**Six-armed pollination robot for greenhouse rows**

**Who needs it and why**
- Our berry houses have too few insects in winter, and hand brushing takes too many people.
- Our own automation team will build and maintain the robot, two a year.

**What it must do**
- Brush flowers with six arms at once.
- Cover flowers from 0.5 to 1.8 m above the floor, up to 0.4 m in front of its base.
- Dab and wipe each flower softly: at least 12 mm of stroke and 10° of tilt in any direction. Each tip carries up to 0.05 kg.
- Travel along a row while facing it, and at 0.4 m/s between rows.
- Work for 2 hours on a charge at about 600 W. It uses our 36 V chargers.

**Where it works**
- Doorways 1.0 m wide, 2.6 m clear height, concrete floors with falls up to 2°.
- Sun, humid air, up to 40 °C. It leaves the house before watering.
- At most 110 kg, the limit of our tail lift.

**Safety and service**
- Emergency stops (ISO 13850) on the base and beside every arm.
- Arms hold their height without power. A lifting or lowering arm presses a hand with no more than 140 N (ISO/TS 15066).
- Driving and stopping never tip it, even with raised arms.
- One person changes the batteries without tools, lifting at most 7 kg at a time and touching no live terminal.

**Cost and making**
- Parts and bought-in work: under €25,000 a robot.
- We are an automation workshop with two fitters. There is no money for moulds or dies.

---

The flowers hang in a wall 1.3 m high, and the robot slides past it sideways. So I need six tips that move up and down independently, on a base that drives in any direction and passes a 1.0 m door. The loads at the flower are tiny. What will size things is the tall mast on a narrow base, and what happens when an arm meets a person.

**Six arms, one mast**

Six ready-made light arms at even €5,000 each would break the €25,000 limit, so I build simple ones. An arm with level axes must hold itself up. Stretched out, its estimated 0.77 kg gives about 2.3 N m at the shoulder, against 1.5 N m rated for an affordable bus servo, and it drops when the power goes. With upright shoulder, elbow and wrist yaw axes, the servos only swing the arm, and one lift per arm gives the height.

On a single rail, six carriages would block each other. The usable height is 467 to 2026 mm, and each carriage takes 258 mm: a 108 mm box and a 150 mm gap for a person's arm. Six would keep 1559 − 5 × 258 = 269 mm of travel each. Three on each of two rails keep 1043 mm.

A belt lift would need a belt and a brake for every carriage, and one turning screw would move all three together. I fix the screw instead and let each carriage's hollow stepper turn its own nut. The Tr12 screw has 3 mm lead, a lead angle of about 5°, so it locks without a brake. Carriage and arm weigh 32 N and the lift is rated at 60 N. Capped at 0.4 A, the motor gives 0.16 N m. That makes 80 N of thrust if the screw's efficiency is 24 %, so a hand below meets about 80 + 32 = 112 N. At a greased screw's usual friction of 0.15 it is 36 %, which makes about 120 + 32 = 152 N. At 800 rpm the carriage climbs 40 mm/s. A hand wheel inside each box, reached from below, moves it without power.

The rails are 20 × 60 mm V-slot, sawn to 2040 mm. Each carriage runs on four 39 mm V-wheels, the outer two on eccentric bushes to take up play. The motor floats 0.5 mm on shoulder screws, so rail and screw need not be perfectly parallel.

**Arm and flower end**

The elbow lies 230 mm along the upper arm and 40 mm aside, which lets the forearm fold back beside it. The forearm is 172 mm, and from wrist to felt are 24 + 121 mm. Stretched, that is 550 mm from the shoulder, or 441 mm past the front of the base.

| Joint | Needed | Rated | Stall |
|---|---|---|---|
| Shoulder | swings about 0.09 kg m²; 1.5 N m gives 17 rad/s² | 1.5 N m | 7.3 N m |
| Elbow | swings about 0.02 kg m² | 0.8 N m | 4.1 N m |
| Wrist yaw | turns only the wrist servo and the tool | 0.3 N m | 1.5 N m |
| Wrist pitch | 0.25 kg at 50 mm plus 0.05 kg at 121 mm: 0.18 N m | 0.3 N m | 1.5 N m |

Shoulder, elbow and wrist are each held on both sides, by horn and idler. Fit screws in reamed holes carry the torque: at the shoulder's stall 7.3 N m over four screws at 11 mm is 166 N each, or 13 MPa on a 4.4 mm printed cheek.

Dabbing with the whole arm would mean three joints reversing for each stroke. I put three small servos round the tool's axis instead, each with a 22 mm crank and a link to a ball in the tip. Together, ±20° of crank advances the felt 2 × 22 × sin 20° = 15 mm. Set apart, they tilt it. The controller keeps any two cranks within 16°, so that the ball necks stay free.

**A base that slides sideways**

Two driven wheels with castors cannot travel sideways. Four mecanum wheels can, but need springing to keep all four on the floor. Three 230 mm omni wheels always stand firmly. Take 92 kg, a 0.5 m/s² ramp, a 2° fall and 3 % rolling drag: about 105 N. Along the row the rear wheel gives two thirds, 70 N × 0.115 m = 8 N m, and the gear motor is rated at 12 N m. Its 44 rpm makes 0.53 m/s sideways and, as the front wheels run 30° aslant, 0.53 / cos 30° = 0.61 m/s forward. Each wheel has its own shaft in two 6003 bearings, so the gearhead carries no weight.

A 2° fall pulls the parked robot with 31 N, against 27 N of drag. So each motor has a spring-applied brake on its tail. Its 0.1 N m makes 10 N m at the wheel, where 31 N × 2/3 × 0.115 m = 2.4 N m is needed. The three tails meet in the middle of the base with 14 mm between them. The brakes draw 6 W together, and only while the robot rolls.

The frame is a 6 mm floor plate and a 20 mm deck frame, joined by three 10 mm wheel plates on dowels. The rails stand on the floor plate and are gripped again at the deck, about 0.3 m higher, which gives the mast its lever.

One 36 V pack would weigh some 16 kg, too much for one lift. Three 12 V, 42 Ah batteries weigh 5.3 kg each. Leads are bolted on at the bench under rubber boots. In the bay there is only a strap and a plug, behind push-to-open doors. The middle battery leaves after the left one.

**Staying upright**

The two side batteries lie toward the rear, against the weight of the arms. With all arms up and forward I estimate the mass centre 649 mm high and 114 mm behind the front wheels: it tips at 9.81 × 114 / 649 = 1.7 m/s². The controller ramps at 0.5 m/s² and, unless all lifts are home, holds 0.25 m/s. A blocked wheel then has ½ × 92 × 0.25² = 2.9 J to stop, against about 9 J to tip. With the lifts home it holds 0.4 m/s: a wheel blocked at the motors' full 0.61 m/s would leave ½ × 92 × 0.61² = 17 J, against an estimated 13 J on a level floor and less on a fall.

A steady push is worse: on its wheels alone, about 50 N at the top box overturns it. Ballast is no cure: all 18 kg left under the mass limit, spread over the floor plate, would raise that to some 65 N. I leave it out. Instead, the floor plate has six ears under the corners of the handles, each with a foot 15 mm clear of the floor. The front feet stand 190 mm ahead of the front wheels. The robot leans 4.5° before they touch, which brings its mass centre 51 mm forward, so they allow at most 50 × (304 − 51) / 114 = 111 N, and less in a sudden push. With the whole weight on one foot, its ear bears about 110 MPa.

Where two 2° falls meet, the floor rises 190 × tan 4° = 13 mm under the feet. Their clearance at door sills and at the tail lift's edge has to be tested.

**Making two a year**

Without moulds, plates are cut by laser with threads made in jigs, and drive parts and feet are turned. The shoulder brackets are milled from aluminium, with the corners of their pockets drilled out. Boxes, the other brackets and arms are printed in ASA, which stands sun and heat. The tool's cranks, links and tips are nylon powder prints, because they are small and include balls and their seats. Lidar, cameras, computers, servos, lifts and wheels are bought.

**Power up a moving stack**

Six separate cable chains would crowd the mast. Power and stop circuits climb from carriage to carriage instead, through a retracting reel in each span. A reel stores 1.4 m for 1.04 m of travel. The lowest two reels hang in the lane between left and right boxes. Router and head camera are fed through a fixed sleeve. Servo leads pass through the links, the camera's lead hangs below them, and finger windows reach the servo plugs.

Assembly starts with the floor plate on trestles: wheel drives, feet, batteries, shelves, deck frame. Then come rails and screws. Each finished carriage is set on its screw's top end and runs down under its own motor, lowest first. The mast head closes the stack, and comes off again for service.

**Check against the brief**

- Six arms, 0.5 to 1.8 m: met, 0.47 to 2.03 m. At 0.5 m only the lowest two arms reach. Flowers below about 0.36 m stay out of reach even with the tool pitched down.
- 0.4 m in front of the base: met, 441 mm, with the arm straight.
- Stroke and tilt: 15 mm, met; tilt an estimated 15 to 27°, to be tested. A soft touch isn't shown: a stalled crank servo pushes with 0.39 / 0.022 = 18 N, so its torque limit has to be found on real flowers.
- Tip load 0.05 kg: met, with 0.18 of the wrist's 0.3 N m, and at most 0.5 N × 0.022 m = 0.011 of a crank servo's 0.1 N m.
- Sideways travel and 0.4 m/s: met, 0.4 m/s with lifts home; the motors could do 0.53.
- 2 h at 600 W on 36 V: 36 × 42 × 0.8 = 1210 Wh, just met by new batteries, with nothing left for ageing: larger ones, still under 7 kg, must go in. The pack charges at 43.8 V and up to 10 A; whether the buyer's chargers suit that has to be asked.
- Doorway and height: met, 857 mm over the handles with arms forward, and 2310 mm over the antennas.
- 110 kg: met. I budgeted 80 kg; the pieces add up to about 92 kg.
- Stops: placed as asked, one on the deck and one on each carriage. Lifts and arms lose power at once; the wheels ramp down first. Whether the circuits reach performance level c, the least that ISO 13850 allows, has to be worked out.
- Holding height: met by the lifts, but missed at the wrist, where tools droop. A spring there must balance the tool's 0.12 N m; whether the servo's gears hold the 0.06 N m left over by a loaded tip, or by a bare tool tilted 60°, is to be tested.
- 140 N: 112 N by calculation with a stiff screw, but missed with a greased one, at 152 N. The driver's cap must come down from 0.4 A until the screw's measured thrust is 80 N. The press is then to be tested at full speed, as the spinning rotor adds to it.
- No tipping from driving, on a 2° fall: met by calculation for ramped starts and stops, for a blocked wheel with arms up, and for a wheel blocked at 0.4 m/s with the lifts home: ½ × 92 × 0.4² = 7.4 J, against an estimated 9 J on a 2° fall. A person leaning on the mast can still tip it. That stays open: the feet must reach further out, or the buyer must say what push it has to stand.
- Battery change: met, about 5.4 kg with leads and plug.
- 40 °C and humidity: to be tested. Fans cool base and boxes; neither is sealed against spray.
- €25,000: not costed; quotes must settle it before release. Shared rails and screws, bus servos and printing without moulds serve it.

One more weak spot: a forearm caught at full stretch under the lift's full force loads the shoulder with 112 N × 0.55 m = 62 N m, or more until the driver's cap is lowered. That is some 1100 N on each of the servo's four screws, or 1100 / (2.5 × 4.1) = 107 MPa in the bracket's cheeks. Printed ones would break, so the shoulder bracket is aluminium. The lift backs off after 1 mm of lag, which has to be proved on that case. But lag starts only at full force, so the arm may still break first and fall: the servo's case and screws, and the bracket's inserts in the printed box, must be worked out for the 62 N m.

The model that follows has neither a shoulder joint proved for that load nor the wrist springs, whose seat between wrist servo and yoke and whose pull over ±60° of pitch have to be worked out. Both must be in before I release it, and so must the larger batteries and the driver's lower cap.

design.py (build123d, millimetres) builds the pieces and their assembly, and ends with product, the parts list, where each made piece names the folder of its shop programs. Its other words: bodies: what moves as one, the first standing still; joins: how the copies of a body hold; joints: a tree, each at 0 in the pose drawn; flexible: thin and springy; stops: copies that meet at the end of a range; loops: pins that close a linkage; couples: gears, screws, belts and cables; rolls: how it runs on the floor; cables: drawn only; order: each copy with the way it comes from, and how far; show: about six seconds of the product at work; along: threaded on before the wire is fixed; yearly: how many are made in a year; spec: the ratings, loads, sizes and flows of such a product; drives: what moves each axis; tools: tool points with their payload. Part 1 of 4:

FILE: design.py
"""A six-armed pollination robot for greenhouses. It faces -x; its left side is -y."""

from collections import defaultdict
from functools import cache, partial
from math import asin, cos, degrees, pi, radians, sin, sqrt, tan

from build123d import *


# ---------------------------------------------------------------- base
wheel_angles, door_angles = (0, 120, 240), (300, 60)
hex_r = 310  # centre to each of the six faces
floor_z, floor_t = 65, 6
deck_z, frame_t = 380, 20
floor_top, frame_z = floor_z + floor_t, deck_z - frame_t
wall_t, wall_half, wall_h = 10, 178, frame_z - floor_top
wall_r, wall_mid = hex_r - wall_t, hex_r - wall_t / 2
wall_screws, edge_tap = (-165, -50, 50, 165), 14
wall_dowels, dowel_d, dowel_len, dowel_out = (-110, 110), 5, 12, 5  # locate each wheel plate in floor and frame
dowel_seat, dowel_hole, dowel_lead_in, dowel_depth = dowel_d - 0.02, 5.2, 6.4, 8
handle_r, handle_bar, hook_end, rim_r, rim_in = 372, 18, 152, 316, 290
handle_chamfer = 1
hook_hole_at, hook_hole_d, bridge_hole_r = (360, 208), 4, 363  # spare holes at the handles' corners, and a countersunk one in the middle of each
spare_screw_at = (303, -150)  # beside each side wheel's open window
foot_r, foot_d, foot_gap = 415, 20, 15  # six feet under the handles' corners, clear of the floor; they catch a robot that tips
foot_ear = [(300, -60), (418, -17), (426, -6), (426, 6), (418, 17), (300, 60)]  # the floor plate's ear for a foot; x runs outward through the plate's corner
spoke_in, spoke_out = 66, 90  # the frame's spokes, beside each wheel's axis
panel_t, panel_r, panel_half, panel_side = 3, 303, 72, 84
panel_screw_r, panel_screw_side, kite_screw_side = 306, panel_half + 2, panel_side - 2
centre_panel_r, centre_panel_tip = 60, 90
seam_w, seam_depth = 0.6, 0.3  # the seam down the middle of the two large panels is engraved
deck_stop_at = (107, 189)
stop_bridge, stop_ring = 20, (42, 82)  # the frame carries the panel all round the button
sleeve_d, sleeve_hole_d, sleeve_foot, sleeve_top_x = 17, 20, (-2, 0), -70
lead_holes, lead_hole_d, lead_d = [(6, -25), (6, 25)], 18, 3.5  # an XT60 plug passes the holes; a split grommet then grips the lead

# Wheel drive
wheel_d, axle_z = 230, 115
roller_d, roller_len, roller_count, roller_rows = 19, 26, 18, (29.5, 50.5)
wheel_s = (25, 57)
rivet_r, rivet_d, rivet_h = 91, 6, 1.5
hub_pcd, hub_flange_d, hub_flange_t, hub_pilot_d, hub_end, hub_nose = 47.6, 60, 10, 28.5, 59, (21, 1)
housing_len, housing_d, housing_waist, housing_flange, housing_pilot = 82, 84, 54, 10, 49.8
housing_pcd, motor_pcd, motor_pilot, housing_bore = 68, 70, 36, 30
bearing_d, bearing_bore, bearing_w, bearing_gap = 35, 17, 10, 22  # 6003-2RS
collar_d, collar_w, shaft_end, shaft_tap, stub_d, stub_len, spacer_bore = 22, 4, 58, 16, 14, 21, 17.2
inner_bearing_s = -bearing_gap - bearing_w
stub_end = inner_bearing_s - collar_w - stub_len
hub_key, stub_key = (5, 25, 39.5), (5, 18, -46.5)  # DIN 6885 A: width, length, middle
coupling_d, coupling_len, coupling_s = 26, 42, -78.5
motor_len = 198  # with encoder and brake
slip, tight = 0.04, 0.012  # the play of a shaft that slides into its bore; the interference of bearings and keys

# Doors, in the frame of their face: x outward, y along it
door_t, door_span, door_gap = 4, (-133, 168), 2
door_pivot, door_swing = (301, -125), 110
door_mid = floor_top + wall_h / 2
hinge_h, hinge_screw_y, hinge_screw_gap = 46, -107, 15
hinge_z = wall_h / 2 - hinge_h / 2 - 0.5
jamb_w, jamb_y, jamb_screws, jamb_window = 30, -153, (-6.5, 6.5), (12, 26, 36)
jamb_pocket, jamb_pocket_r, snap_t = (20, 32), 4, 2.5  # thinned from behind for the snap-in switch and socket
catch_at, catch_screw_gap = (296, 140), 28

# Battery bay and shelves
battery = (165, 197, 170)
battery_terminals, terminal_d, terminal_h = [(55, -70), (55, 70)], 16, 6  # plus, minus
pack_lead_d, lug_t, lug_palm, lug_len = 7, 1.5, 12, 24  # 10 mm2, with crimped M6 ring lugs
pack_lead_z = terminal_h + pack_lead_d / 2
boot_d, boot_bore, boot_h, boot_spout, terminal_fuse_h = 24, 15.4, 15, 32, 30  # a boot stretches over its terminal
pack_plug, pack_plug_lap, pack_plug_pitch, pack_plug_at = (36, 48, 16), 15, 16, (-3, 45)  # SB50 size; it lies on the lid, and its mate stands out past the battery's end
tray_t, tray_rim, tray_screw_y = 5, 11, 110
strap_w, strap_t = 25, 1.5
post_d, post_tap, shelf_t = 12, 16, 3
low_post_h, high_post_h = 80, 205
low_posts = [(-75, -30), (-75, 30), (20, -65), (20, 65)]
high_posts = [(134, -52), (134, 52), (276, -56), (276, 56), (-30, 270)]
# The high shelf keeps clear of the left door, which is the middle battery's way out
high_shelf_outline = [(72, -6), (152, -144), (288, -144), (288, 172), (90, 286), (-60, 286), (-60, 114), (72, 114)]
side_battery_r, side_battery_y, mid_battery_x = 212, 18, -27.5  # the side batteries lie toward the rear, against the weight of the arms
low_shelf_top, high_shelf_top = floor_top + low_post_h + shelf_t, floor_top + high_post_h + shelf_t
unit_sizes = {  # size, half the spacing of the two screws
    "Base computer": ((120, 130, 56), 45),
    "Wheel controller": ((120, 130, 28), 45),
    "Fuse block": ((44, 60, 30), 18),
    "Contactor": ((50, 56, 44), 18),
    "Safety relay": ((45, 70, 30), 26),
    "Computer supply": ((56, 74, 30), 28),
    "Sensor supply": ((56, 74, 30), 28),
    "Lidar interface": ((44, 40, 24), 12),
}
shelf_units = {  # what each one does: its piece and its centre
    "computer": ("Base computer", (208, -72)),
    "wheels": ("Wheel controller", (208, 72)),
    "battery fuses": ("Fuse block", (-32, 150)),
    "logic fuses": ("Fuse block", (-32, 222)),
    "drive fuses": ("Fuse block", (100, 40)),
    "main contactor": ("Contactor", (22, 150)),
    "arm contactor": ("Contactor", (100, 112)),
    "wheel contactor": ("Contactor", (226, 167)),
    "safety relay": ("Safety relay", (22, 225)),
    "19 V": ("Computer supply", (168, 180)),
    "12 V": ("Sensor supply", (82, 184)),
    "lidar": ("Lidar interface", (84, 250)),
}
computer_sockets = [(y, z) for y in (20, 36, 52) for z in (28, 44)] + [(36, 12)]
# Air comes in through the floor and leaves through the bulkhead. Fans: size, depth, spacing and diameter of the screw holes
floor_slots, floor_slot = range(76, 281, 12), (6, 72)
base_fan, base_fan_at, fan_screw_hole = (120, 25, 105, 4.3), (185, 294), 6
bulkhead_x, bulkhead_t, bulkhead_half, bulkhead_foot, bulkhead_screws = -121, 2, 268, 24, (-110, 0, 110)
lidar_x, lidar_foot_h, lidar_screw = -255, 14, 43
lidar_lead_x = lidar_x + 70
stereo_x, stereo_z, stereo_screw_y = -280, 332, 35
stereo_mount_screws = [(stereo_x + 15, -56), (stereo_x + 15, 56)]

# ---------------------------------------------------------------- mast
# Each rail has a frame of its own: u along its wide face, outward; n square to that face, toward the lead screw.
rail_x, rail_y, rail_angle = -170, 52, 210
rail_w, rail_t, rail_len, rail_cores = 60, 20, 2040, (-20, 0, 20)  # V-slot 20 x 60
rail_top = floor_top + rail_len
screw_n, screw_d, screw_lead = 47, 12, 3  # Tr12x3, self-locking
screw_end_gap = 3  # the screw ends short of its bore's floor, so that the head seats on the rails alone
collar_h, collar_screws, clamp_n, clamp_half = 30, [(-26, 22), (26, 22)], 58.5, 10
collar_half, collar_boss_d, head_boss_d = 36.5, 38, 28
anchor_flange, anchor_hub, anchor_screw_u = (32, 3.5), (18, 10), 12.5  # a flanged nut on each collar takes the lead screw's load
collar_outline = [(-collar_half, -16), (collar_half, -16), (collar_half, 38), (-collar_half, 38)]
tie_z, tie_h, tie_t, tie_screw_z = 1365, 120, 8.5, 40
head_h, head_cap, head_back = 40, 12, -90
head_top = rail_top + head_cap
router_x, router_size, router_screws, router_antenna_y = -127, (162, 243, 33), [(-112, -22), (-112, 22)], 100
router_shell, keyhole_len, router_vent_pitch = 2, 10, 22
head_camera_x, head_camera_screw_y, head_bracket_t, head_bracket_h, head_bracket_screw_y = -12, 47.5, 6, 32, 24
gusset_screws = [(58, -13), (58, 13)]

# ---------------------------------------------------------------- carriage
# The box's frame has its origin on the rail and the robot's axes; z = 0 is its mid height.
box_h, box_wall, box_floor = 108, 2.4, 3
box_out, box_in, box_joint, box_seam, box_rear, bevel_u = -135, 9, 114, 178, 245, 50
box_top, box_bottom = box_h / 2, box_floor - box_h / 2
plate_n, plate_t, plate_ear = 12, 6, 20
plate_face = plate_n + plate_t
vwheel_d, vwheel_w, vwheel_u, vwheel_z = 39, 11, 47.5, 32
vwheel_bush, vwheel_throw = 7.5, 0.7  # a bush reaches so far past its wheel's middle; the outer two are so far eccentric
vwheel_spots = [(u, z) for u in (-vwheel_u, vwheel_u) for z in (-vwheel_z, vwheel_z)]
vwheel_screws = [(u, z + vwheel_throw * z / vwheel_z * (u > 0)) for u, z in vwheel_spots]
plate_screws = [(u, z) for u in (-36, 36) for z in (-44, 44)]
stepper_w, stepper_len, stepper_face, stepper_holes, stepper_pilot = 57, 56, 42, 47.14, 38.1  # NEMA 23
# The motor floats under its seat on four shoulder screws in sunk inserts, and so finds the lead screw's line; the carriage's weight holds the seat on it
stepper_float, stepper_insert_sink = 0.5, 0.6
motor_screw_d, motor_screw_len, motor_screw_thread, motor_screw_head = 4, 6, (3, 4), (7, 3)
encoder_len, rotor_tail, rotor_flat, tail_len = 16, 20, 9, 13
# The hand wheel on the rotor's tail lies over an opening in the box's floor, and shuts it to a finger
hand_wheel_d, hand_wheel_t, hand_wheel_hub, hand_wheel_gap, hand_opening = 46, 4, 26, 2, 42
driver_screws = [(x, z) for x in (108, 184) for z in (2, 40)]
driver_y = box_out + 5
cap_screws = [(184, 2), (184, 40)]
stop_at, antenna_at, jack_nut_t = (-113, 29), [(-8, 42), (-8, 16)], 1.6
lead_at, usb_exit = (116, -15), (40, -40)
lead_inlet = (lead_at[0], box_in, -39)  # in the inner wall, so that the lead hangs between the left and the right boxes
computer_at, computer_holes, boss_h = (122, -48), (86, 58), 8  # 44 mm are free in front of its sockets
board_at, board_size, board_holes, board_t = (125, -67), (100, 80), (92, 72), 1.6
board_sockets = {"in": (-36, 29), "out": (-10, 29), "pilots in": (-1.5, 32), "stop": (14.3, 32), "pilots out": (26.1, 32), "driver": (-45, 16), "supply": (-0.5, -7), "fan": (9.5, -7),
                 "low sensor": (19, -7), "high sensor": (31, -7), "limits": (24, -17), "arm": (-36, -32.5), "wrist": (-20, -32.5), "computer": (12, -35)}
sink_at, sink_size, sink_feet, sink_t = (-18.8, -4.2), (23, 13, 10), (4.8, 7.6), 0.6  # a standard D-PAK heat sink, over the servo converter's diode
box_fan, box_fan_at = (60, 10, 50, 3.2), (211, -66)
sensor_d, sensor_len, low_sensor_at, high_sensor_at = 12, 38, (46, -106), (66, -118)  # both beams run by the outer wall, 60 mm or more from the reels
buffer_h, buffer_spots = 3, [(-27, 33), (27, 33)]
carriage_gap = 150  # two boxes come no closer: room for a reel and its two plugs in line, and for a person's arm
carriage_pitch = box_h + carriage_gap
# The stroke starts at the mast collars; a tool pitched down reaches 0.1 m lower
lift_low, lift_high = deck_z + collar_h + buffer_h + box_top, head_top - head_h - buffer_h - box_top

# ---------------------------------------------------------------- arm
shoulder_u, shoulder_n = 130, 40
upper_len, elbow_offset, fore_len, pitch_offset = 230, 40, 172, 24
# Bus servos: length, width, height, axis to nose, horn diameter, horn height, horn screw circle, horn screw
big_servo = (58.5, 33.5, 44, 13.75, 26, 2.6, 22, 2.5)
mid_servo = (46.5, 28.5, 34, 11.25, 20.5, 2, 16, 2)
wrist_servo = (46.5, 36, 36, 11.25, 20.5, 2, 16, 2)
horn_screw_len = {big_servo: 8, mid_servo: 6, wrist_servo: 5}
# Every other screw in a horn, and each in an idler, is a fit screw in a reamed hole: how many on a face, and their shoulders' length
fit_screws, fit_d, fit_play, fit_head = {big_servo: (4, 6), mid_servo: (4, 5), wrist_servo: (2, 4)}, 3, 0.03, (4.5, 2)
saddle_h, saddle_play, idler_play = 1.2, 0.15, 0.3  # a half-round saddle centres each cheek on its horn; the idler's cheek floats on its fit screws
horn_plate_d, horn_plate_t = 28, 1.5
bracket_w, bracket_h, bracket_root = 42, 56, 6
bracket_screws = [(y, z) for y in (-11, 11) for z in (-16, 16)]
big_servo_screws = [(-38, 12), (-24, -12)]
upper_h, upper_in, upper_out, upper_wall = 58, 20, 60, 2.4
upper_start, upper_end = 35, upper_len + 19
fork_w, fork_web, fork_screws = 36, 8, [(y, z) for y in (-10, 10) for z in (-14, 14)]
mid_servo_screw_x = -32
upper_hole, fore_holes, cable_hole_d = 50, (46, 128), 11
servo_socket, servo_socket_gap = (4.5, 10, 3), 12  # two keyed three-pole sockets on each servo
elbow_window, elbow_window_d, shoulder_window, shoulder_window_d = (228, 15), 28, (-61, 0), 22  # a finger reaches the plugs from below
upper_clip, fore_clip = (88, 8), (85, -5)
fore_h, fore_half, fore_out, fore_wall = 47, 15, 20, 3
converter_x, converter_screw_gap, converter_len = 87, 36, 28
shoulder_range, elbow_range, yaw_range, pitch_range = (-90, 90), (-178, 10), (-90, 90), (-60, 60)

# Tool; x runs forward from the pitch axis
yoke_w, yoke_cheek, yoke_web, tool_back, tool_seat, tool_shell = 24, 3.5, 25, 31, 36, 52
yoke_screw_y = 12
tool_servo = (36, 24, 24)
tool_servo_y, crank_x, crank_r = -17, 63, 16
tool_servo_face = tool_servo_y + tool_servo[2] / 2
crank_len, crank_t, crank_swing, crank_screw_r = 22, 3, 20, 6
crank_spread = 16  # the controller lets no two cranks of a tool differ by more, which keeps the ball necks free and the tip short of its dead point
crank_y = tool_servo_face + 3
link_len, link_t, ball_d, ball_r = 56, 4, 6, 11
pivot_d, link_eye, washer_gap = 3, 3.25, 0.7  # a light spring washer presses each link on its crank with 2 to 4 N
link_y = crank_y + crank_t + link_t / 2
link_lean = degrees(asin((crank_r + crank_len - ball_r) / link_len))
tip_x = crank_x + link_len * cos(radians(link_lean))
tip_d, tip_t, retainer_t, felt_t = 32, 5.5, 2, 3
wing_kink, wing_t, toe_in = 49, 7, 15  # the camera is turned toward the tip, and so sees the pad's edge meet the flower
camera_w, camera_t, camera_screw_gap = 42, 23, 20
legs = (0, 120, 240)

arms = {
    "R1": (1, 0, 623, 26, -40, -72, -8, (0, -105)),
    "L1": (-1, 0, 669, 48, -38, -80, 0, None),
    "L2": (-1, 1, 967, 58, -166, 68, 0, (0, 100)),
    "R2": (1, 1, 1059, 20, -75, -22, -27, (135, -140)),
    "L3": (-1, 2, 1477, 46, -63, -55, 0, (0, 95)),
    "R3": (1, 2, 1683, 23, -72, -20, -14, (0, -100)),
}
# Power chain below each carriage: the reel's place and heading; angle and distance of the lower and the upper plug; heading, tilt and angle of its swing.
# The lowest two hang edgewise in the lane between the left and the right boxes, which pass them on their way home
chains = {
    "L1": ((-64, -21, 424), -90, (8, 62), (88, 76), None),
    "L2": ((-27, -40, 765), -45, (155, 62), (98, 64), (10, 0, 48)),
    "L3": ((-70, -78, 1180), -55, (-78, 78), (86, 125), (10, 0, 76)),
    "R1": ((-9, 22, 440), -90, (-5, 62), (84, 58), None),
    "R2": ((-54, 67, 812), 52, (-90, 80), (90, 100), (-15, 0, 70)),
    "R3": ((-63, 80, 1319), 33, (-90, 116), (90, 190), (-10, 0, 78)),
}
chain_bend, plug_len = 15, 32  # the lead bends so far from the box
# A reel winds two flat leads side by side, a red and a black one. Each has a 2.5 mm2 braid and the out and back cores of one stop channel; the red one has the logic core too
ribbon_w, ribbon_t, drum_d, spool_d = 7.5, 1.5, 26, 58
reel_w, pilot_d = 24, 2.5
reel_store = pi * (spool_d ** 2 - drum_d ** 2) / 4 / ribbon_t  # 1.4 m, for a stroke of 1.04 m
assert reel_store > lift_high - lift_low - 2 * carriage_pitch
assert all(abs(chains[name][0][1]) + reel_w / 2 + 2 * lead_d < rail_y - box_in for name in ("L1", "R1"))

X, Y, Z = Vector(1, 0, 0), Vector(0, 1, 0), Vector(0, 0, 1)
ON = (Align.CENTER, Align.CENTER, Align.MIN)
UNDER = (Align.CENTER, Align.CENTER, Align.MAX)


# ================================================================ drawing aids
def turned(point, angle):
    x, y = point
    return (x * cos(radians(angle)) - y * sin(radians(angle)), x * sin(radians(angle)) + y * cos(radians(angle)))


def circle_of(diameter, count, start=0):
    return [turned((diameter / 2, 0), start + 360 * k / count) for k in range(count)]


def corners(centre, size):
    return [(centre[0] + i * size[0] / 2, centre[1] + j * size[1] / 2) for i in (-1, 1) for j in (-1, 1)]


def at_z(points, z):
    return [(x, y, z) for x, y in points]


def at_y(points, y):
    return [(x, y, z) for x, z in points]


def at_x(points, x):
    return [(x, y, z) for y, z in points]


def in_box(u, n):
    """A point of the left rail's frame, in the box's frame."""
    return turned((u, n), rail_angle)


def on_rail(u, n, side):
    """A point of a rail's frame, in the robot's plan."""
    x, y = in_box(u, n)
    return (rail_x + x, side * (rail_y - y))


def facing(point, way):
    return Location(Plane(origin=point, z_dir=way))


def holes(points, way, diameter, depth):
    """Holes into a face that looks along way."""
    with Locations(*[facing(p, way) for p in points]):
        Cylinder(diameter / 2, depth, align=UNDER, mode=Mode.SUBTRACT)


def blind_holes(points, way, diameter, depth):
    """Holes that end in the drill's point."""
    holes(points, way, diameter, depth)
    with Locations(*[facing(p, way) * Pos(0, 0, -depth) for p in points]):
        Cone(0, diameter / 2, 0.3 * diameter, align=UNDER, mode=Mode.SUBTRACT)


def countersinks(points, way, diameter):
    with Locations(*[facing(p, way) for p in points]):
        Cone(0, diameter / 2, diameter / 2, align=UNDER, mode=Mode.SUBTRACT)


def bosses(points, way, diameter, height):
    with Locations(*[facing(p, way) for p in points]):
        Cylinder(diameter / 2, height, align=ON)


def block(xs, ys, zs, mode=Mode.ADD, radius=0, about=Axis.Z):
    """A block between two values on each axis, with the edges along one axis rounded."""
    solid = Solid.make_box(*(abs(b - a) for a, b in (xs, ys, zs)), Plane((min(xs), min(ys), min(zs))))
    add(solid.fillet(radius, solid.edges().filter_by(about)) if radius else solid, mode=mode)


def lead_in(at, way, across, size, depth=0.8):
    """Eases the mouth of a rectangular pocket in a face that looks along way."""
    face = Plane(at, across, way)
    add(Solid.make_loft([Wire.make_rect(size[0] + 2 * depth, size[1] + 2 * depth, face), Wire.make_rect(*size, face.offset(-depth))]), mode=Mode.SUBTRACT)


def fan_screws(fan):
    return corners((0, 0), (fan[2], fan[2]))


def fan_slots(fan, width=4.5, pitch=7):
    """A grille over a fan's opening, too fine for a finger: each slot's two ranges."""
    r, count = fan[0] / 2 - 2, int((fan[0] / 2 - 6) / pitch)
    return [(both(round(sqrt(r ** 2 - (abs(k) * pitch + width / 2) ** 2))), (k * pitch - width / 2, k * pitch + width / 2)) for k in range(-count, count + 1)]


def both(half):
    return (-half, half)


def outline(points, radius=0, plane=Plane.XY):
    """A polygon with rounded corners, as a sketch."""
    clockwise = sum(a[0] * b[1] - a[1] * b[0] for a, b in zip(points, points[1:] + points[:1])) < 0
    with BuildSketch(plane) as sketch:
        Polygon(*(points[::-1] if clockwise else points), align=None)
        if radius:
            fillet(sketch.vertices(), radius)
    return sketch.sketch


def spun(profile):
    """Revolves points (radius, z) about z."""
    revolve(outline(profile, plane=Plane.XZ), Axis.Z)


def kite(side, wheel_face, door_face):
    """The room between two wheels' spokes, in the frame of a door's face."""
    half = [turned((wheel_face, side), -60), turned((wheel_face, (door_face - wheel_face / 2) / sin(radians(60))), -60)]
    return [(side / sin(radians(60)), 0), *half, *[(x, -y) for x, y in half[::-1]]]


kite_screws = [(x, s * y) for s in (-1, 1) for x, y in (turned((278, kite_screw_side), -60), turned((panel_screw_r, 146), -60), (panel_screw_r, 136))]
long_panel_screws = [(panel_screw_r, 0), (150, -panel_screw_side), (150, panel_screw_side)]
outer_panel_screws = [(panel_screw_r, 0), (240, -panel_screw_side), (240, panel_screw_side)]
inner_panel_screws = [(111, panel_screw_side), (92, -54)]
centre_panel_screws = circle_of(140, 3, 60)
floor_screws = [in_box(45, 57), (92, box_out + 6), (170, box_out + 6), (170, box_in - 6), (62, box_in - 6)]
lidar_screws = corners((lidar_x, 0), (2 * lidar_screw, 2 * lidar_screw - 10))


# ================================================================ base: made pieces
def door_spots(points):
    """Points of the left door's frame, and their mirror images at the right door."""
    return [(x, s * y) for x, y in (turned(p, door_angles[0]) for p in points) for s in (1, -1)]


def side_spots(points):
    """Points of the left wheel's frame, and their mirror images at the right wheel."""
    return [(x, s * y) for x, y in (turned(p, wheel_angles[2]) for p in points) for s in (1, -1)]


upright_spots = [turned((wall_mid, t), a) for a in wheel_angles for t in wall_screws] + door_spots([(wall_mid, jamb_y + t) for t in jamb_screws])
rail_spots = [on_rail(u, 0, side) for side in (-1, 1) for u in rail_cores]
dowel_spots = [turned((wall_mid, t), a) for a in wheel_angles for t in wall_dowels]
post_spots = low_posts + high_posts
foot_spots = circle_of(2 * foot_r, 6, 30)
tray_spots = door_spots([(side_battery_r, side_battery_y + y) for y in both(tray_screw_y)])
catch_spots = door_spots([(catch_at[0], catch_at[1] + y) for y in both(catch_screw_gap / 2)])
bulkhead_spots = [(bulkhead_x + bulkhead_foot - 8, y) for y in bulkhead_screws]
gusset_spots = [on_rail(u, n, -1) for u, n in gusset_screws]
pivot_spots = door_spots([door_pivot])
collar_spots = [on_rail(u, n, side) for side in (-1, 1) for u, n in collar_screws]
panel_spots = door_spots(kite_screws) + long_panel_screws + side_spots(outer_panel_screws + inner_panel_screws) + centre_panel_screws
spare_screw_spots = side_spots([spare_screw_at])
hook_spots = [turned((hook_hole_at[0], y), a) for a in wheel_angles for y in both(hook_hole_at[1])]
bridge_spots = circle_of(2 * bridge_hole_r, len(wheel_angles))


@cache
def make_floor_plate():
    with BuildPart() as part:
        extrude(outline(circle_of(2 * hex_r / cos(radians(30)), 6, 30), 2), floor_t)
        for k in range(6):
            extrude(outline([turned(p, 30 + 60 * k) for p in foot_ear], 3), floor_t)
        holes(at_z(upright_spots + rail_spots + post_spots + foot_spots, floor_t), Z, 5.5, floor_t)
        holes(at_z(gusset_spots + pivot_spots, floor_t), Z, 5, floor_t)
        holes(at_z(bulkhead_spots + tray_spots, floor_t), Z, 4, floor_t)
        holes(at_z(dowel_spots, floor_t), Z, dowel_hole, floor_t)
        countersinks(at_z(dowel_spots, floor_t), Z, dowel_lead_in)
        for x in floor_slots:  # air inlets
            block((x - floor_slot[0] / 2, x + floor_slot[0] / 2), both(floor_slot[1] / 2), (0, floor_t), Mode.SUBTRACT, 2)
        holes(at_z(catch_spots, floor_t), Z, 3, floor_t)
    return part.part


@cache
def top_frame_sketch():
    grip, corner = handle_r - handle_bar, handle_r * tan(radians(30))
    hook = [(handle_r, corner), *[turned(p, 60) for p in ((handle_r, -hook_end), (grip, -hook_end), (grip, -184), (rim_r, -166))]]
    third = [(x, -y) for x, y in hook[::-1]] + hook
    windows = [[turned((x, s * y), a) for x, y in ((rim_r + 4, 10), (grip, 10), (grip, 182), (rim_r + 4, 164))] for a in wheel_angles for s in (-1, 1)]
    windows += [[turned(p, a) for p in kite(spoke_out, rim_in, rim_in)] for a in door_angles]
    windows += [[(80, -spoke_in), (rim_in, -spoke_in), (rim_in, spoke_in), (80, spoke_in)]]
    left = [[turned(p, wheel_angles[2]) for p in window] for window in (
        [(212, -spoke_in), (rim_in, -spoke_in), (rim_in, spoke_in), (212, spoke_in)],
        [(80, -44), (190, -44), (190, spoke_in), (80, spoke_in)],
        [(205, -spoke_out), (rim_in, -spoke_out), (rim_in, -152), (205, -106)])]
    left += [[(-294, -142), (-222, -98), (-294, -70)]]
    windows += [[(x, s * y) for x, y in window] for window in left for s in (1, -1)]
    slots = [[on_rail(u, n, side) for u, n in ((-30.3, -10.3), (30.3, -10.3), (30.3, 10.3), (-30.3, 10.3))] for side in (-1, 1)]
    with BuildSketch() as sketch:
        add(outline([turned(p, a) for a in wheel_angles for p in third], 7))
        add([outline(window, 5) for window in windows] + [outline(slot, 0.5) for slot in slots], mode=Mode.SUBTRACT)
        with Locations(Rot(0, 0, door_angles[1]) * Pos(spoke_out, 0)):
            Rectangle(rim_in + 5 - spoke_out, stop_bridge, align=(Align.MIN, Align.CENTER))
        with Locations(deck_stop_at):
            Circle(stop_ring[1] / 2)
            Circle(stop_ring[0] / 2, mode=Mode.SUBTRACT)
        Circle(38, mode=Mode.SUBTRACT)  # cable way to the mast
        with Locations((lidar_lead_x, 0)):
            Circle(lead_hole_d / 2, mode=Mode.SUBTRACT)  # the lidar's lead
    return sketch.sketch


def handled_wires(face):
    """What a hand meets: the outline and the handles' windows."""
    return [face.outer_wire(), *[w for w in face.inner_wires() if all(Vector(v.X, v.Y).length > rim_r for v in w.vertices())]]


@cache
def make_top_frame():
    with BuildPart() as part:
        extrude(top_frame_sketch(), frame_t)
        chamfer([e for face in part.faces().filter_by(Axis.Z) for wire in handled_wires(face) for e in wire.edges()], handle_chamfer)
        holes(at_z(upright_spots + bridge_spots, frame_t), Z, 5.5, frame_t)
        countersinks(at_z(upright_spots + bridge_spots + pivot_spots, frame_t), Z, 11.2)
        holes(at_z(hook_spots, frame_t), Z, hook_hole_d, frame_t)
        holes(at_z(collar_spots + pivot_spots, frame_t), Z, 5, frame_t)
        holes(at_z(panel_spots + spare_screw_spots + lidar_screws + stereo_mount_screws, frame_t), Z, 4, frame_t)
        blind_holes(at_z(dowel_spots, 0), -Z, dowel_hole, dowel_depth)
        countersinks(at_z(dowel_spots, 0), -Z, dowel_lead_in)
    return part.part


housing_screws = [(x, y + axle_z - floor_top) for x, y in circle_of(housing_pcd, 4, 45)]


@cache
def make_wheel_plate():
    with BuildPart() as part:
        block(both(wall_half), (0, wall_h), (0, wall_t))
        holes([(0, axle_z - floor_top, wall_t)], Z, 50, wall_t)
        holes(at_z(housing_screws, wall_t), Z, 6.6, wall_t)
        countersinks(at_z(housing_screws, wall_t), Z, 13.44)
        holes([(t, 0, wall_t / 2) for t in wall_screws], -Y, 5, edge_tap)
        holes([(t, wall_h, wall_t / 2) for t in wall_screws], Y, 5, edge_tap)
        blind_holes([(t, 0, wall_t / 2) for t in wall_dowels], -Y, dowel_seat, dowel_depth)
        blind_holes([(t, wall_h, wall_t / 2) for t in wall_dowels], Y, dowel_seat, dowel_depth)
    return part.part


@cache
def make_jamb():
    w, h, y = jamb_window
    with BuildPart() as part:
        block(both(jamb_w / 2), (0, wall_h), (0, wall_t))
        block(both(w / 2), (y - h / 2, y + h / 2), (0, wall_t), Mode.SUBTRACT)
        block(both(jamb_pocket[0] / 2), (y - jamb_pocket[1] / 2, y + jamb_pocket[1] / 2), (0, wall_t - snap_t), Mode.SUBTRACT, jamb_pocket_r)
        holes([(t, 0, wall_t / 2) for t in jamb_screws], -Y, 5, edge_tap)
        holes([(t, wall_h, wall_t / 2) for t in jamb_screws], Y, 5, edge_tap)
    return part.part


door_screws = [(hinge_screw_y, z + dz) for z in both(hinge_z) for dz in both(hinge_screw_gap / 2)]


@cache
def make_door():
    with BuildPart() as part:
        block(door_span, both(wall_h / 2 - door_gap), (0, door_t), radius=2)
        holes(at_z(door_screws, door_t), Z, 3.4, door_t)
    return part.part


@cache
def make_hinge_block():
    reach, screw_y = hex_r - door_t - door_pivot[0], hinge_screw_y - door_pivot[1]
    with BuildPart() as part:
        Cylinder(reach, hinge_h)
        block(both(reach), (0, screw_y + 6), both(hinge_h / 2))
        holes([(0, 0, hinge_h / 2)], Z, 5.4, hinge_h)
        holes([(reach, screw_y, z) for z in both(hinge_screw_gap / 2)], X, 2.3, 2 * reach)
    return part.part


def panel(points, screws, openings=(), seam=None):
    """A deck panel, with an ear round each screw at its edge."""
    with BuildPart() as part:
        with BuildSketch():
            add(outline(points, 9))
            with Locations(*screws):
                Circle(5.5)
            for at, diameter in [*openings, *[(p, 4.5) for p in screws]]:
                with Locations(at):
                    Circle(diameter / 2, mode=Mode.SUBTRACT)
        extrude(amount=panel_t)
        if seam:
            block(seam, both(seam_w / 2), (panel_t - seam_depth, panel_t), Mode.SUBTRACT)
    return part.part


def channel(start, end, near=-panel_half):
    return [(start, near), (end, near), (end, panel_half), (start, panel_half)]


kite_outline = kite(panel_side, panel_r, panel_r + 2)
kite_seam = (kite_outline[0][0], panel_r + 2)


@cache
def make_black_panel():
    return panel(kite_outline, kite_screws, seam=kite_seam)


@cache
def make_stop_panel():
    return panel(kite_outline, kite_screws, [(turned(deck_stop_at, -door_angles[1]), 22.3)], kite_seam)


@cache
def make_long_panel():
    return panel(channel(70, panel_r + 1), long_panel_screws)


@cache
def make_outer_panel():
    return panel(channel(205, panel_r + 1), outer_panel_screws)


@cache
def make_inner_panel():
    return panel(channel(70, 197, -52), inner_panel_screws)


@cache
def make_centre_panel():
    half = (centre_panel_tip - centre_panel_r / 2) / sin(radians(60))
    points = [turned((centre_panel_r, y), a) for a in wheel_angles for y in both(half)]
    return panel(points, centre_panel_screws, [(sleeve_foot, sleeve_hole_d), *[(p, lead_hole_d) for p in lead_holes]])


bulkhead_h, bulkhead_arch, bulkhead_port = wall_h - 2, (152, 98), (wall_h - 22, 24)
bulkhead_fan = (-base_fan_at[0], base_fan_at[1] - floor_top)


@cache
def make_bulkhead():
    """The white wall behind the front bay; its corners clear the two front motors."""
    t, (y, z) = bulkhead_t, bulkhead_arch
    with BuildPart() as part:
        with BuildSketch(Plane.XZ.offset(-y)) as section:
            Polygon((t, 0), (t, z), (0, z), (0, t), (-bulkhead_foot, t), (-bulkhead_foot, 0), align=None)
            fillet(section.vertices().sort_by_distance((0, t, 0))[0], t)
            fillet(section.vertices().sort_by_distance((t, 0, 0))[0], 2 * t)
        extrude(amount=2 * y, dir=-Y)
        block((0, t), both(bulkhead_half), (z, bulkhead_h))
        holes([(bulkhead_x - x, y, t) for x, y in bulkhead_spots], Z, 4.5, t)
        holes([(t, 0, bulkhead_port[0])], X, bulkhead_port[1], t)  # sensor leads
        with Locations((0, *bulkhead_fan)):  # the fan's outlet, behind the right wheel plate
            for ys, zs in fan_slots(base_fan):
                block((0, t), ys, zs, Mode.SUBTRACT)
            holes(at_x(fan_screws(base_fan), t), X, fan_screw_hole, t)
    return part.part


@cache
def make_battery_tray():
    w, l, strap = battery[0] / 2 + 0.5, battery[1] / 2 + 0.5, both(strap_w / 2 + 1)
    with BuildPart() as part:
        block(both(l + 2.5), both(w + 2.5), (0, tray_rim), radius=5)
        block(both(tray_screw_y + 8), both(10), (0, tray_t), radius=5)
        block(both(l), both(w), (tray_t, tray_rim), Mode.SUBTRACT, 3)
        block(strap, both(w + 3), (0, strap_t + 0.5), Mode.SUBTRACT)  # the strap passes under the middle bar
        for side in (-1, 1):
            block(strap, (side * battery[0] / 2, side * (w + 3)), (0, tray_rim), Mode.SUBTRACT)
            block((side * 20, side * (l - 20)), both(w - 20), (0, tray_t), Mode.SUBTRACT, 10)
        holes([(x, 0, tray_t) for x in both(tray_screw_y)], Z, 4.5, tray_t)
    return part.part


def post(length):
    with BuildPart() as part:
        Cylinder(post_d / 2, length, align=ON)
        holes([(0, 0, length)], Z, 5, post_tap)
        holes([(0, 0, 0)], -Z, 5, post_tap)
    return part.part


@cache
def make_low_post():
    return post(low_post_h)


@cache
def make_high_post():
    return post(high_post_h)


@cache
def make_foot():
    """Hangs under an ear of the floor plate."""
    length = floor_z - foot_gap
    with BuildPart() as part:
        Cylinder(foot_d / 2, length, align=ON)
        chamfer(part.edges().sort_by(Axis.Z)[0], 4)
        holes([(0, 0, length)], Z, 5, post_tap)
    return part.part


@cache
def make_low_shelf():
    with BuildPart() as part:
        extrude(outline([(-116, -120), (20, -120), (58, -98), (58, 98), (20, 120), (-116, 120)], 5), shelf_t)
        holes(at_z(low_posts, shelf_t), Z, 5.5, shelf_t)
        holes([(mid_battery_x, y, shelf_t) for y in both(tray_screw_y)], Z, 4.5, shelf_t)
    return part.part


unit_screws = [(x, y + s) for piece, (x, y) in shelf_units.values() for s in both(unit_sizes[piece][1])]


@cache
def make_high_shelf():
    with BuildPart() as part:
        extrude(outline(high_shelf_outline, 8), shelf_t)
        holes(at_z(high_posts, shelf_t), Z, 5.5, shelf_t)
        holes(at_z(unit_screws, shelf_t), Z, 4.5, shelf_t)
    return part.part


housing_outside = [(housing_pilot / 2 - 0.5, wall_t), (housing_pilot / 2, wall_t - 0.5), (housing_pilot / 2, 0), (housing_d / 2, 0), (housing_d / 2, -housing_flange), (housing_waist / 2, -housing_flange),
                   (housing_waist / 2, housing_flange - housing_len), (housing_d / 2, housing_flange - housing_len), (housing_d / 2, -housing_len)]


@cache
def make_bearing_housing():
    seat = (bearing_d - tight) / 2
    with BuildPart() as part:
        spun([*housing_outside, (motor_pilot / 2 + 0.5, -housing_len), (motor_pilot / 2, 0.5 - housing_len), (motor_pilot / 2, inner_bearing_s - 0.5), (seat, inner_bearing_s), (seat, -bearing_gap),
              (housing_bore / 2, -bearing_gap), (housing_bore / 2, 0), (seat, 0), (seat, wall_t - 0.5), (seat + 0.5, wall_t)])
        holes(at_z(circle_of(housing_pcd, 4, 45), 0), Z, 6, housing_flange)
        holes(at_z(circle_of(motor_pcd, 4, 45), -housing_len), -Z, 5, housing_flange)
    return part.part


def keyway(key, shaft_d):
    """The seat of a parallel key, open toward +x."""
    width, length, middle = key
    with BuildSketch(Plane.YZ.offset(shaft_d / 2 - key_depth(key))) as sketch:
        with Locations((0, middle)):
            SlotOverall(length, width - tight, rotation=90)
    return sketch.sketch


def key_depth(key):
    return key[0] / 2 + 0.5


@cache
def make_wheel_shaft():
    r, stub, shoulder = bearing_bore / 2, (stub_d - slip) / 2, inner_bearing_s - collar_w
    with BuildPart() as part:
        spun([(0, stub_end), (stub - 0.5, stub_end), (stub, stub_end + 0.5), (stub, shoulder), (collar_d / 2, shoulder), (collar_d / 2, inner_bearing_s), (r + tight / 2, inner_bearing_s), (r + tight / 2, bearing_w),
              (r - slip / 2, bearing_w), (r - slip / 2, shaft_end - 0.8), (r - 0.8, shaft_end), (0, shaft_end)])
        holes([(0, 0, shaft_end)], Z, 6, shaft_tap)
        extrude(keyway(hub_key, bearing_bore), 5, mode=Mode.SUBTRACT)
        extrude(keyway(stub_key, stub_d), 5, mode=Mode.SUBTRACT)
    return part.part


def key_top(key, bore):
    """From the axis to the floor of a hub's keyway."""
    return bore / 2 - key_depth(key) + key[0] + 0.3


@cache
def make_wheel_hub():
    r, face = bearing_bore / 2, wheel_s[0]
    with BuildPart() as part:
        spun([(r + 0.5, bearing_w), (hub_nose[0] / 2, bearing_w), (hub_nose[0] / 2, bearing_w + hub_nose[1]), (hub_pilot_d / 2, bearing_w + hub_nose[1]), (hub_pilot_d / 2, face - hub_flange_t),
              (hub_flange_d / 2, face - hub_flange_t), (hub_flange_d / 2, face), (hub_pilot_d / 2, face), (hub_pilot_d / 2, hub_end - 0.5), (hub_pilot_d / 2 - 0.5, hub_end), (r, hub_end), (r, bearing_w + 0.5)])
        block((0, key_top(hub_key, bearing_bore)), both(hub_key[0] / 2), (bearing_w, hub_end), Mode.SUBTRACT)
        holes(at_z(circle_of(hub_pcd, 6, 30), face), Z, 5, hub_flange_t)
    return part.part


@cache
def make_bearing_spacer():
    with BuildPart() as part:
        Cylinder(collar_d / 2, bearing_gap, align=ON)
        holes([(0, 0, bearing_gap)], Z, spacer_bore, bearing_gap)
    return part.part


@cache
def make_coupling():
    with BuildPart() as part:
        Cylinder(coupling_d / 2, coupling_len, align=ON)
        holes([(0, 0, coupling_len)], Z, stub_d, coupling_len)
        countersinks([(0, 0, coupling_len)], Z, stub_d + 1)
        countersinks([(0, 0, 0)], -Z, stub_d + 1)
        block((0, key_top(stub_key, stub_d)), both(stub_key[0] / 2), (0, coupling_len), Mode.SUBTRACT)
    return part.part


@cache
def make_lidar_foot():
    spots = [(x - lidar_x, y) for x, y in lidar_screws]
    with BuildPart() as part:
        Cylinder(56, lidar_foot_h + 4, align=ON)
        bosses(at_z(spots, 0), Z, 15, lidar_foot_h)
        holes([(0, 0, lidar_foot_h + 4)], Z, 104, 4)
        holes(at_z(spots, lidar_foot_h), Z, 4.5, lidar_foot_h)
        holes(at_z(spots, lidar_foot_h + 4), Z, 9, 4)
        holes([(0, 0, lidar_foot_h)], Z, 6.8, lidar_foot_h)
        holes([(0, 0, 0)], -Z, 12, 9)
    return part.part


@cache
def make_stereo_mount():
    """Hangs under the frame; its origin lies in the camera's back."""
    top = frame_z - stereo_z
    with BuildPart() as part:
        block((0, 6), both(66), (-15, top), radius=4, about=Axis.X)
        block((0, 24), both(66), (top - 6, top))
        spots = [(x - stereo_x, y) for x, y in stereo_mount_screws]
        holes(at_z(spots, top), Z, 4.5, 6)
        holes([(6, y, 0) for y in both(stereo_screw_y)], X, 3.4, 6)
        block((0, 6), both(9), both(7), Mode.SUBTRACT, 3, Axis.X)
    return part.part


# ================================================================ mast: made pieces
def rail_section():
    """The V-slot profile, anticlockwise: a slot at each end and three in each wide face."""
    slot = [(-4.5, 0), (-3.1, 1.4), (-3.1, 1.8), (-5.5, 1.8), (-5.5, 3.4), (-2.8, 6.1), (2.8, 6.1), (5.5, 3.4), (5.5, 1.8), (3.1, 1.8), (3.1, 1.4), (4.5, 0)]
    w, t = rail_w / 2, rail_t / 2
    half = [(-w + 1, -t), *[(u + a, depth - t) for u in rail_cores for a, depth in slot], (w - 1, -t), (w, 1 - t), *[(w - depth, a) for a, depth in slot], (w, t - 1)]
    voids = [[(u + a, b) for a, b in ((-2.7, -8.2), (2.7, -8.2), (2.7, -5.8), (6.1, -2.4), (6.1, 2.4), (2.7, 5.8), (2.7, 8.2), (-2.7, 8.2), (-2.7, 5.8), (-6.1, 2.4), (-6.1, -2.4), (-2.7, -5.8))] for u in both(10)]
    return half + [(-a, -b) for a, b in half], voids


rail_core_d, rail_tap = 4.2, 18


@cache
def make_rail():
    rim, voids = rail_section()
    with BuildPart() as part:
        with BuildSketch():
            add(outline(rim))
            add([outline(void) for void in voids], mode=Mode.SUBTRACT)
            with Locations(*[(u, 0) for u in rail_cores]):
                Circle(rail_core_d / 2, mode=Mode.SUBTRACT)
        extrude(amount=rail_len)
        holes([(u, 0, 0) for u in rail_cores], -Z, 5, rail_tap)
        holes([(u, 0, rail_len) for u in rail_cores], Z, 5, rail_tap)
    return part.part


def rail_socket(mouth, end):
    w, t = rail_w + 0.4, rail_t + 0.4
    block(both(w / 2), both(t / 2), (mouth, end), Mode.SUBTRACT)
    lead_in((0, 0, mouth), Z if mouth > end else -Z, X, (w, t))


def screw_clamp(bottom, top, depth, boss_d):
    """A slit boss round the lead screw's end; a cross screw draws it shut."""
    middle, nose = bottom + collar_h / 2, max(clamp_n + 7, screw_n + boss_d / 2)
    bosses([(0, screw_n, bottom)], Z, boss_d, top - bottom)
    block(both(clamp_half), (screw_n, clamp_n + 7), (bottom, top), radius=3)
    holes([(0, screw_n, bottom)], -Z, screw_d + 0.2, depth)
    countersinks([(0, screw_n, bottom)], -Z, screw_d + 1.6)
    block(both(0.8), (screw_n, nose), (bottom, top), Mode.SUBTRACT)
    holes([(clamp_half, clamp_n, middle)], X, 4.5, 2 * clamp_half)
    for way in (1, -1):
        holes([(way * (boss_d / 2 + 2), clamp_n, middle)], X * way, 11, boss_d / 2 + 2 - clamp_half)


anchor_screws = [(u, screw_n) for u in both(anchor_screw_u)]


@cache
def make_mast_collar():
    with BuildPart() as part:
        extrude(outline(collar_outline, 6), collar_h)
        screw_clamp(0, collar_h, collar_h, collar_boss_d)
        block(both(0.8), (screw_n - collar_boss_d / 2, screw_n), (0, collar_h), Mode.SUBTRACT)  # the slit runs on behind the bore, so that the thick jaws can close
        holes(at_z(anchor_screws, collar_h), Z, 4, 8)
        countersinks([(0, screw_n, collar_h)], Z, screw_d + 1.6)
        rail_socket(0, collar_h)
        holes([(collar_half, 0, collar_h / 2)], X, 5.5, 2 * collar_half)  # a screw into the end slot takes up the rail's play
        holes(at_z(collar_screws, collar_h), Z, 5.5, collar_h)
        holes(at_z(collar_screws, collar_h), Z, 9.5, 10)
    return part.part


@cache
def make_mast_gusset():
    """A truss foot at the left rail, in the open front bay."""
    height, reach = 120, 135
    with BuildPart() as part:
        extrude(outline([(30, 0), (reach, 0), (reach, 22), (30, height)], 4, Plane.XZ), 7, both=True)
        extrude(outline([(74, 12), (reach - 14, 12), (reach - 14, 19), (74, 62)], 3, Plane.XZ), 7, both=True, mode=Mode.SUBTRACT)
        block(both(36), both(16), (0, height), radius=3)
        block((30, 70), both(20), (0, 8), radius=4)
        rail_socket(height, 0)
        holes(at_z(gusset_screws, 8), Z, 5.5, 8)
    return part.part


tie_screws = [(u, z) for u in (0, 20) for z in both(tie_screw_z)]


@cache
def make_rail_tie():
    back = -rail_t / 2
    left = [on_rail(u, n, -1) for u, n in ((-26, back), (30, back), (30, back - tie_t), (-12, back - tie_t))]
    with BuildPart() as part:
        extrude(outline([(x - rail_x, y) for x, y in left + [(x, -y) for x, y in left[::-1]]]), tie_h / 2, both=True)
        for side in (-1, 1):
            with Locations(Pos(-rail_x, 0, 0) * rail_frame(side, 0)):
                holes(at_y(tie_screws, back), Y, 5.5, tie_t)
        holes([(left[0][0] - rail_x, 0, z) for z in (-46, -3, 40)], X, 5.5, 30)
    return part.part


@cache
def make_mast_head():
    """z = 0 is its top, under the router; it lies with its length along x, as on the printer's bed."""
    left = [on_rail(u, n, -1) for u, n in ((32, -14), (-32, -14), (-32, 34))]
    web = [(left[0][0], -left[0][1]), left[0], left[2], (head_back, -40), (head_back, 40), (left[2][0], -left[2][1])]
    with BuildPart() as part:
        extrude(outline(web, 4), -head_h)
        for side in (-1, 1):
            extrude(outline([on_rail(u, n, side) for u, n in collar_outline], 6), -head_h)
        block((-130, head_back - 10), both(32), (-head_h, -6), Mode.SUBTRACT, 4)
        block((-215, -176), both(18), (-head_h, -6), Mode.SUBTRACT, 4)
        for side in (-1, 1):
            with Locations(collar_frame(side, 0)):
                rail_socket(-head_h, -head_cap)
                screw_clamp(-head_h, 0, head_h - head_cap, head_boss_d)
                holes([(u, 0, 0) for u in rail_cores], Z, 5.5, head_cap)
                holes([(u, 0, 0) for u in rail_cores], Z, 9.5, 6)
        holes(at_z(router_screws, 0), Z, 4.5, 6)
        holes([(head_back, y, -22) for y in both(head_bracket_screw_y)], X, 5, 8)
    with BuildPart() as lengthwise:
        add(part.part, rotation=(0, 0, 90))
    return lengthwise.part


@cache
def make_camera_bracket():
    reach, t = head_camera_x - head_back, head_bracket_t
    with BuildPart() as part:
        extrude(outline([(0, -34), (reach - 34, -34), (reach - 14, -58), (reach + 15, -58), (reach + 15, 58), (reach - 14, 58), (reach - 34, 34), (0, 34)], 2), -t)
        block((0, t), both(34), (-head_bracket_h, -t))
        block((0, sleeve_top_x - head_back + 14), both(15), (-head_bracket_h, panel_t - head_bracket_h), radius=2)  # an eye for the sleeve
        holes([(sleeve_top_x - head_back, 0, -head_bracket_h)], -Z, sleeve_hole_d, panel_t)
        holes([(t, y, -22) for y in both(head_bracket_screw_y)], X, 4.5, t)
        holes([(reach, y, 0) for y in both(head_camera_screw_y)], Z, 4.5, t)
        block((reach - 40, reach - 20), both(24), (-t, 0), Mode.SUBTRACT, 6)  # the router's leads
    return part.part


def rail_frame(side, z):
    """x = u and y = n; the right one is the left one turned over."""
    left = Pos(rail_x, -rail_y, 0) * Rot(0, 0, rail_angle)
    return Pos(0, 0, z) * (left if side < 0 else Rot(180, 0, 0) * left)


def collar_frame(side, z):
    """y = n and z up, for what is symmetric in u."""
    return Pos(rail_x, side * rail_y, z) * Rot(0, 0, rail_angle if side < 0 else 180 - rail_angle)


# ================================================================ carriage: made pieces
@cache
def make_carriage_plate():
    with BuildPart() as part:
        with BuildSketch() as sketch:
            RectangleRounded(2 * bevel_u, box_h, 2)
            with Locations(*vwheel_spots):
                Circle(plate_ear)
        extrude(sketch.sketch, plate_t)
        holes(at_z(vwheel_screws, plate_t), Z, 5, plate_t)
        holes(at_z(plate_screws, plate_t), Z, 4.5, plate_t)
    return part.part


def box_plan(z, inset=0):
    """The housing's plan: bevel, outer side, seam, inner side, and the face on the plate."""
    u, n, out, inner = bevel_u - inset, plate_face + inset, box_out + inset, box_in - inset
    a = radians(rail_angle)
    with BuildSketch(Plane.XY.offset(z)) as sketch:
        add(outline([in_box(u, n), in_box(u, (out - u * sin(a)) / cos(a)), (box_seam + inset, out), (box_seam + inset, inner), in_box((inner - n * cos(a)) / sin(a), n)]))
        fillet([v for v in sketch.vertices() if v.X < box_seam - 1], 3)
    return sketch.sketch


stepper_screws = corners((0, screw_n), (stepper_holes, stepper_holes))
bracket_inserts = [(bevel_u, shoulder_n + y, z) for y, z in bracket_screws]

@cache
def make_left_housing():
    """Open below and toward the end cap. Its inside is"""
    ceiling, pocket = box_top - box_wall, stepper_w / 2 + 0.7
    with BuildPart() as part:
        extrude(box_plan(box_bottom), box_top - box_bottom)
        chamfer([e for e in part.edges().group_by(Axis.Z)[-1] if e.center().X < box_seam - 1], 1)
        extrude(box_plan(box_bottom, box_wall), ceiling - box_bottom, mode=Mode.SUBTRACT)
        with BuildSketch(Plane.YZ.offset(box_joint)) as joint:  # the line where the motor's bay meets the computer's; both are one print
            with Locations(((box_out + box_in) / 2, -1)):
                Rectangle(box_in - box_out + 2, box_h + 4)
                Rectangle(box_in - box_out - 0.8, box_h + 1.2, mode=Mode.SUBTRACT)
        extrude(joint.sketch, 0.8, mode=Mode.SUBTRACT)
        with Locations(Rot(0, 0, rail_angle)):
            block(both(pocket), (plate_face, 80), (stepper_face, ceiling))  # motor seat
            block((pocket, bevel_u - 1), (plate_face + 1, 30), (box_bottom, ceiling))
            block((-46, -pocket), (plate_face, 30), (box_bottom, ceiling))
            block((bevel_u - 10, bevel_u - 1), (plate_face + 1, 63), (box_bottom, ceiling))  # behind the shoulder bracket
            block(both(pocket), (plate_face, 30), (box_bottom, stepper_face), Mode.SUBTRACT)
            holes([(0, screw_n, box_top)], Z, stepper_pilot + 0.3 + 2 * stepper_float, box_top - stepper_face)
            with Locations((0, screw_n, box_top)):
                Cone(stepper_pilot / 2, 24, 8, align=UNDER, mode=Mode.SUBTRACT)
            holes(at_z(stepper_screws, stepper_face), -Z, 4, 8.5)
            holes(at_z(stepper_screws, stepper_face), -Z, 5, stepper_insert_sink)
            holes(at_y(plate_screws, plate_face), -Y, 5, 8)
            holes(bracket_inserts, X, 5, 8)
            holes([(bevel_u, shoulder_n, 0)], X, 12, 10)
            block((bevel_u - 10, bevel_u), (usb_exit[0] - 2, usb_exit[0] + 2), (box_bottom, usb_exit[1] + 2), Mode.SUBTRACT)  # the camera's lead is laid in; the floor shuts the slot
        bosses(at_z([floor_screws[k] for k in (1, 3, 4)], box_bottom), Z, 9, ceiling - box_bottom)
        bosses(at_z(floor_screws[2:3], box_bottom), Z, 9, 14)
        block((102, box_seam), (box_out + 1, driver_y), (-6, ceiling))  # the driver's pad
        block((box_seam, 190), (box_out + box_wall + 0.2, driver_y), (-6, ceiling - 0.4))  # tongues in the end cap
        block((box_seam, 190), (box_in - 9, box_in - box_wall - 0.2), (-6, ceiling - 0.4))
        block((170, box_seam), (box_in - 9, box_in - 1), (-6, ceiling))
        bosses(at_z(corners(board_at, board_holes), ceiling), -Z, 7, boss_h)
        holes(at_z(corners(board_at, board_holes), ceiling - boss_h), -Z, 2.3, boss_h + 0.8)
        holes(at_z(floor_screws, box_bottom), -Z, 2.3, 9)
        holes(at_y(driver_screws, box_out), -Y, 3.4, 6)
        holes(at_y(cap_screws, box_in), Y, 2.3, 9)
        bosses([(*lead_at, box_top)], -Z, lead_hole_d + 6, box_floor)
        holes([(*lead_at, box_top)], Z, lead_hole_d, box_floor)
        bosses([lead_inlet], -Y, lead_hole_d + 5, box_floor)
        holes([lead_inlet], Y, lead_hole_d, box_floor)
        bosses([(*high_sensor_at, box_top)], -Z, sensor_d + 8, box_floor)
        holes([(*high_sensor_at, box_top)], Z, sensor_d, box_floor)
    return part.part


@cache
def make_left_end_cap():
    with BuildPart() as part:
        block((box_seam, box_rear), (box_out, box_in), both(box_top))
        chamfer([e for e in part.edges() if e.center().X > box_seam + 1], 1)
        block((box_seam, box_rear - box_wall), (box_out + box_wall, box_in - box_wall), both(box_top - box_wall), Mode.SUBTRACT)
        holes([(box_rear, *stop_at)], X, 16.2, box_wall)
        holes(at_x(antenna_at, box_rear), X, 6.6, box_wall)
        holes(at_y(driver_screws[2:], box_out), -Y, 3.4, box_wall)
        holes(at_y(cap_screws, box_in), Y, 3.4, box_wall)
        with Locations(box_fan_at):  # the fan's outlet underneath
            for xs, ys in fan_slots(box_fan):
                block(xs, ys, (-box_top, box_wall - box_top), Mode.SUBTRACT)
            holes(at_z(fan_screws(box_fan)[::3], -box_top), -Z, 4.5, box_wall)
    return part.part


@cache
def make_left_box_floor():
    spots = corners(computer_at, computer_holes)
    with BuildPart() as part:
        extrude(box_plan(-box_top), box_floor)
        bosses(at_z(spots, box_bottom), Z, 7, boss_h)
        holes(at_z(spots, box_bottom + boss_h), Z, 2.3, boss_h + 1)
        holes(at_z(floor_screws, box_bottom), Z, 3.4, box_floor)
        holes([(*in_box(0, screw_n), box_bottom)], Z, hand_opening, box_floor)
        holes([(*low_sensor_at, box_bottom)], Z, sensor_d, box_floor)
        for x in (*range(52, 70, 7), *range(94, 123, 7)):  # air inlets under motor and computer, far from the fan
            block((x - 2, x + 2), (-88, -22), (-box_top, box_bottom), Mode.SUBTRACT)
    return part.part


hand_wheel_z, rotor_end = box_bottom + hand_wheel_gap - stepper_face, -stepper_len - encoder_len - tail_len  # both from the motor's face
hand_wheel_h = rotor_end + tail_len - 1 - hand_wheel_z


@cache
def make_hand_wheel():
    """Without power, a fingertip in one of its hollows winds the carriage up or down, 3 mm a turn."""
    bore = rotor_tail + 0.2
    with BuildPart() as part:
        Cylinder(hand_wheel_d / 2, hand_wheel_t, align=ON)
        Cylinder(hand_wheel_hub / 2, hand_wheel_h, align=ON)
        holes([(0, 0, hand_wheel_h)], Z, bore, hand_wheel_h)
        countersinks([(0, 0, hand_wheel_h)], Z, bore + 1.2)
        block((rotor_flat + 0.1, bore / 2 + 1), both(5), (rotor_end - hand_wheel_z, hand_wheel_h - 1))  # the flat, which stops under the tail's shoulder
        holes(at_z(circle_of(32, 8), 0), -Z, 8, 1.2)
    return part.part


@cache
def make_right_housing():
    return mirror(make_left_housing(), Plane.XZ)


@cache
def make_right_end_cap():
    return mirror(make_left_end_cap(), Plane.XZ)


@cache
def make_right_box_floor():
    return mirror(make_left_box_floor(), Plane.XZ)


@cache
def make_carriage_board():
    with BuildPart() as part:
        block(both(board_size[0] / 2), both(board_size[1] / 2), (0, board_t))
        holes(at_z(corners((0, 0), board_holes), board_t), Z, 3.2, board_t)
    return part.part


# ================================================================ arm: made pieces
def horn_face(servo):
    return servo[2] / 2 + servo[5]


def horn_spots(servo, count, start=0):
    return circle_of(servo[6], count, start)


def fit_spots(servo, x=0):
    return [(x + a, b) for a, b in horn_spots(servo, fit_screws[servo][0])]


def clamp_spots(servo, x=0):
    count = fit_screws[servo][0]
    return [(x + a, b) for a, b in horn_spots(servo, count, 180 / count)]


def horn_seat(servo):
    """Where a horn screw's head bears: its tip then stays 0.5 inside the horn, clear of the case."""
    return servo[2] / 2 + 0.5 + horn_screw_len[servo]


def fork_gap(servo):
    """From the idler's cheek to the horn's."""
    return (-horn_face(servo) - idler_play, horn_face(servo))


def horn_joint(servo, x, way, half, outer):
    """In a fork whose link runs along way: a saddle in each cheek, the screws' holes, and a window on each hub."""
    face, r = horn_face(servo), servo[4] / 2 + saddle_play
    for up in (1, -1):
        block((x, x + way * (r + 3)), both(half), (up * (face - saddle_h), up * outer))
    holes([(x, 0, face)], Z, 2 * r, 2 * face + idler_play)
    holes(at_z(clamp_spots(servo, x), outer), Z, servo[7] + 0.4, outer)
    holes(at_z(fit_spots(servo, x), outer), Z, fit_d, 2 * outer)
    holes([(x, 0, outer)], Z, servo[6] - 7, 2 * outer)


def cheek_tips(part, servo, radius):
    """The inner edges of a fork's round ends, which lead the horn in."""
    return [e for e in part.edges().filter_by(GeomType.CIRCLE) if abs(e.radius - radius) < 0.01 and any(abs(e.center().Z - z) < 0.01 for z in fork_gap(servo))]
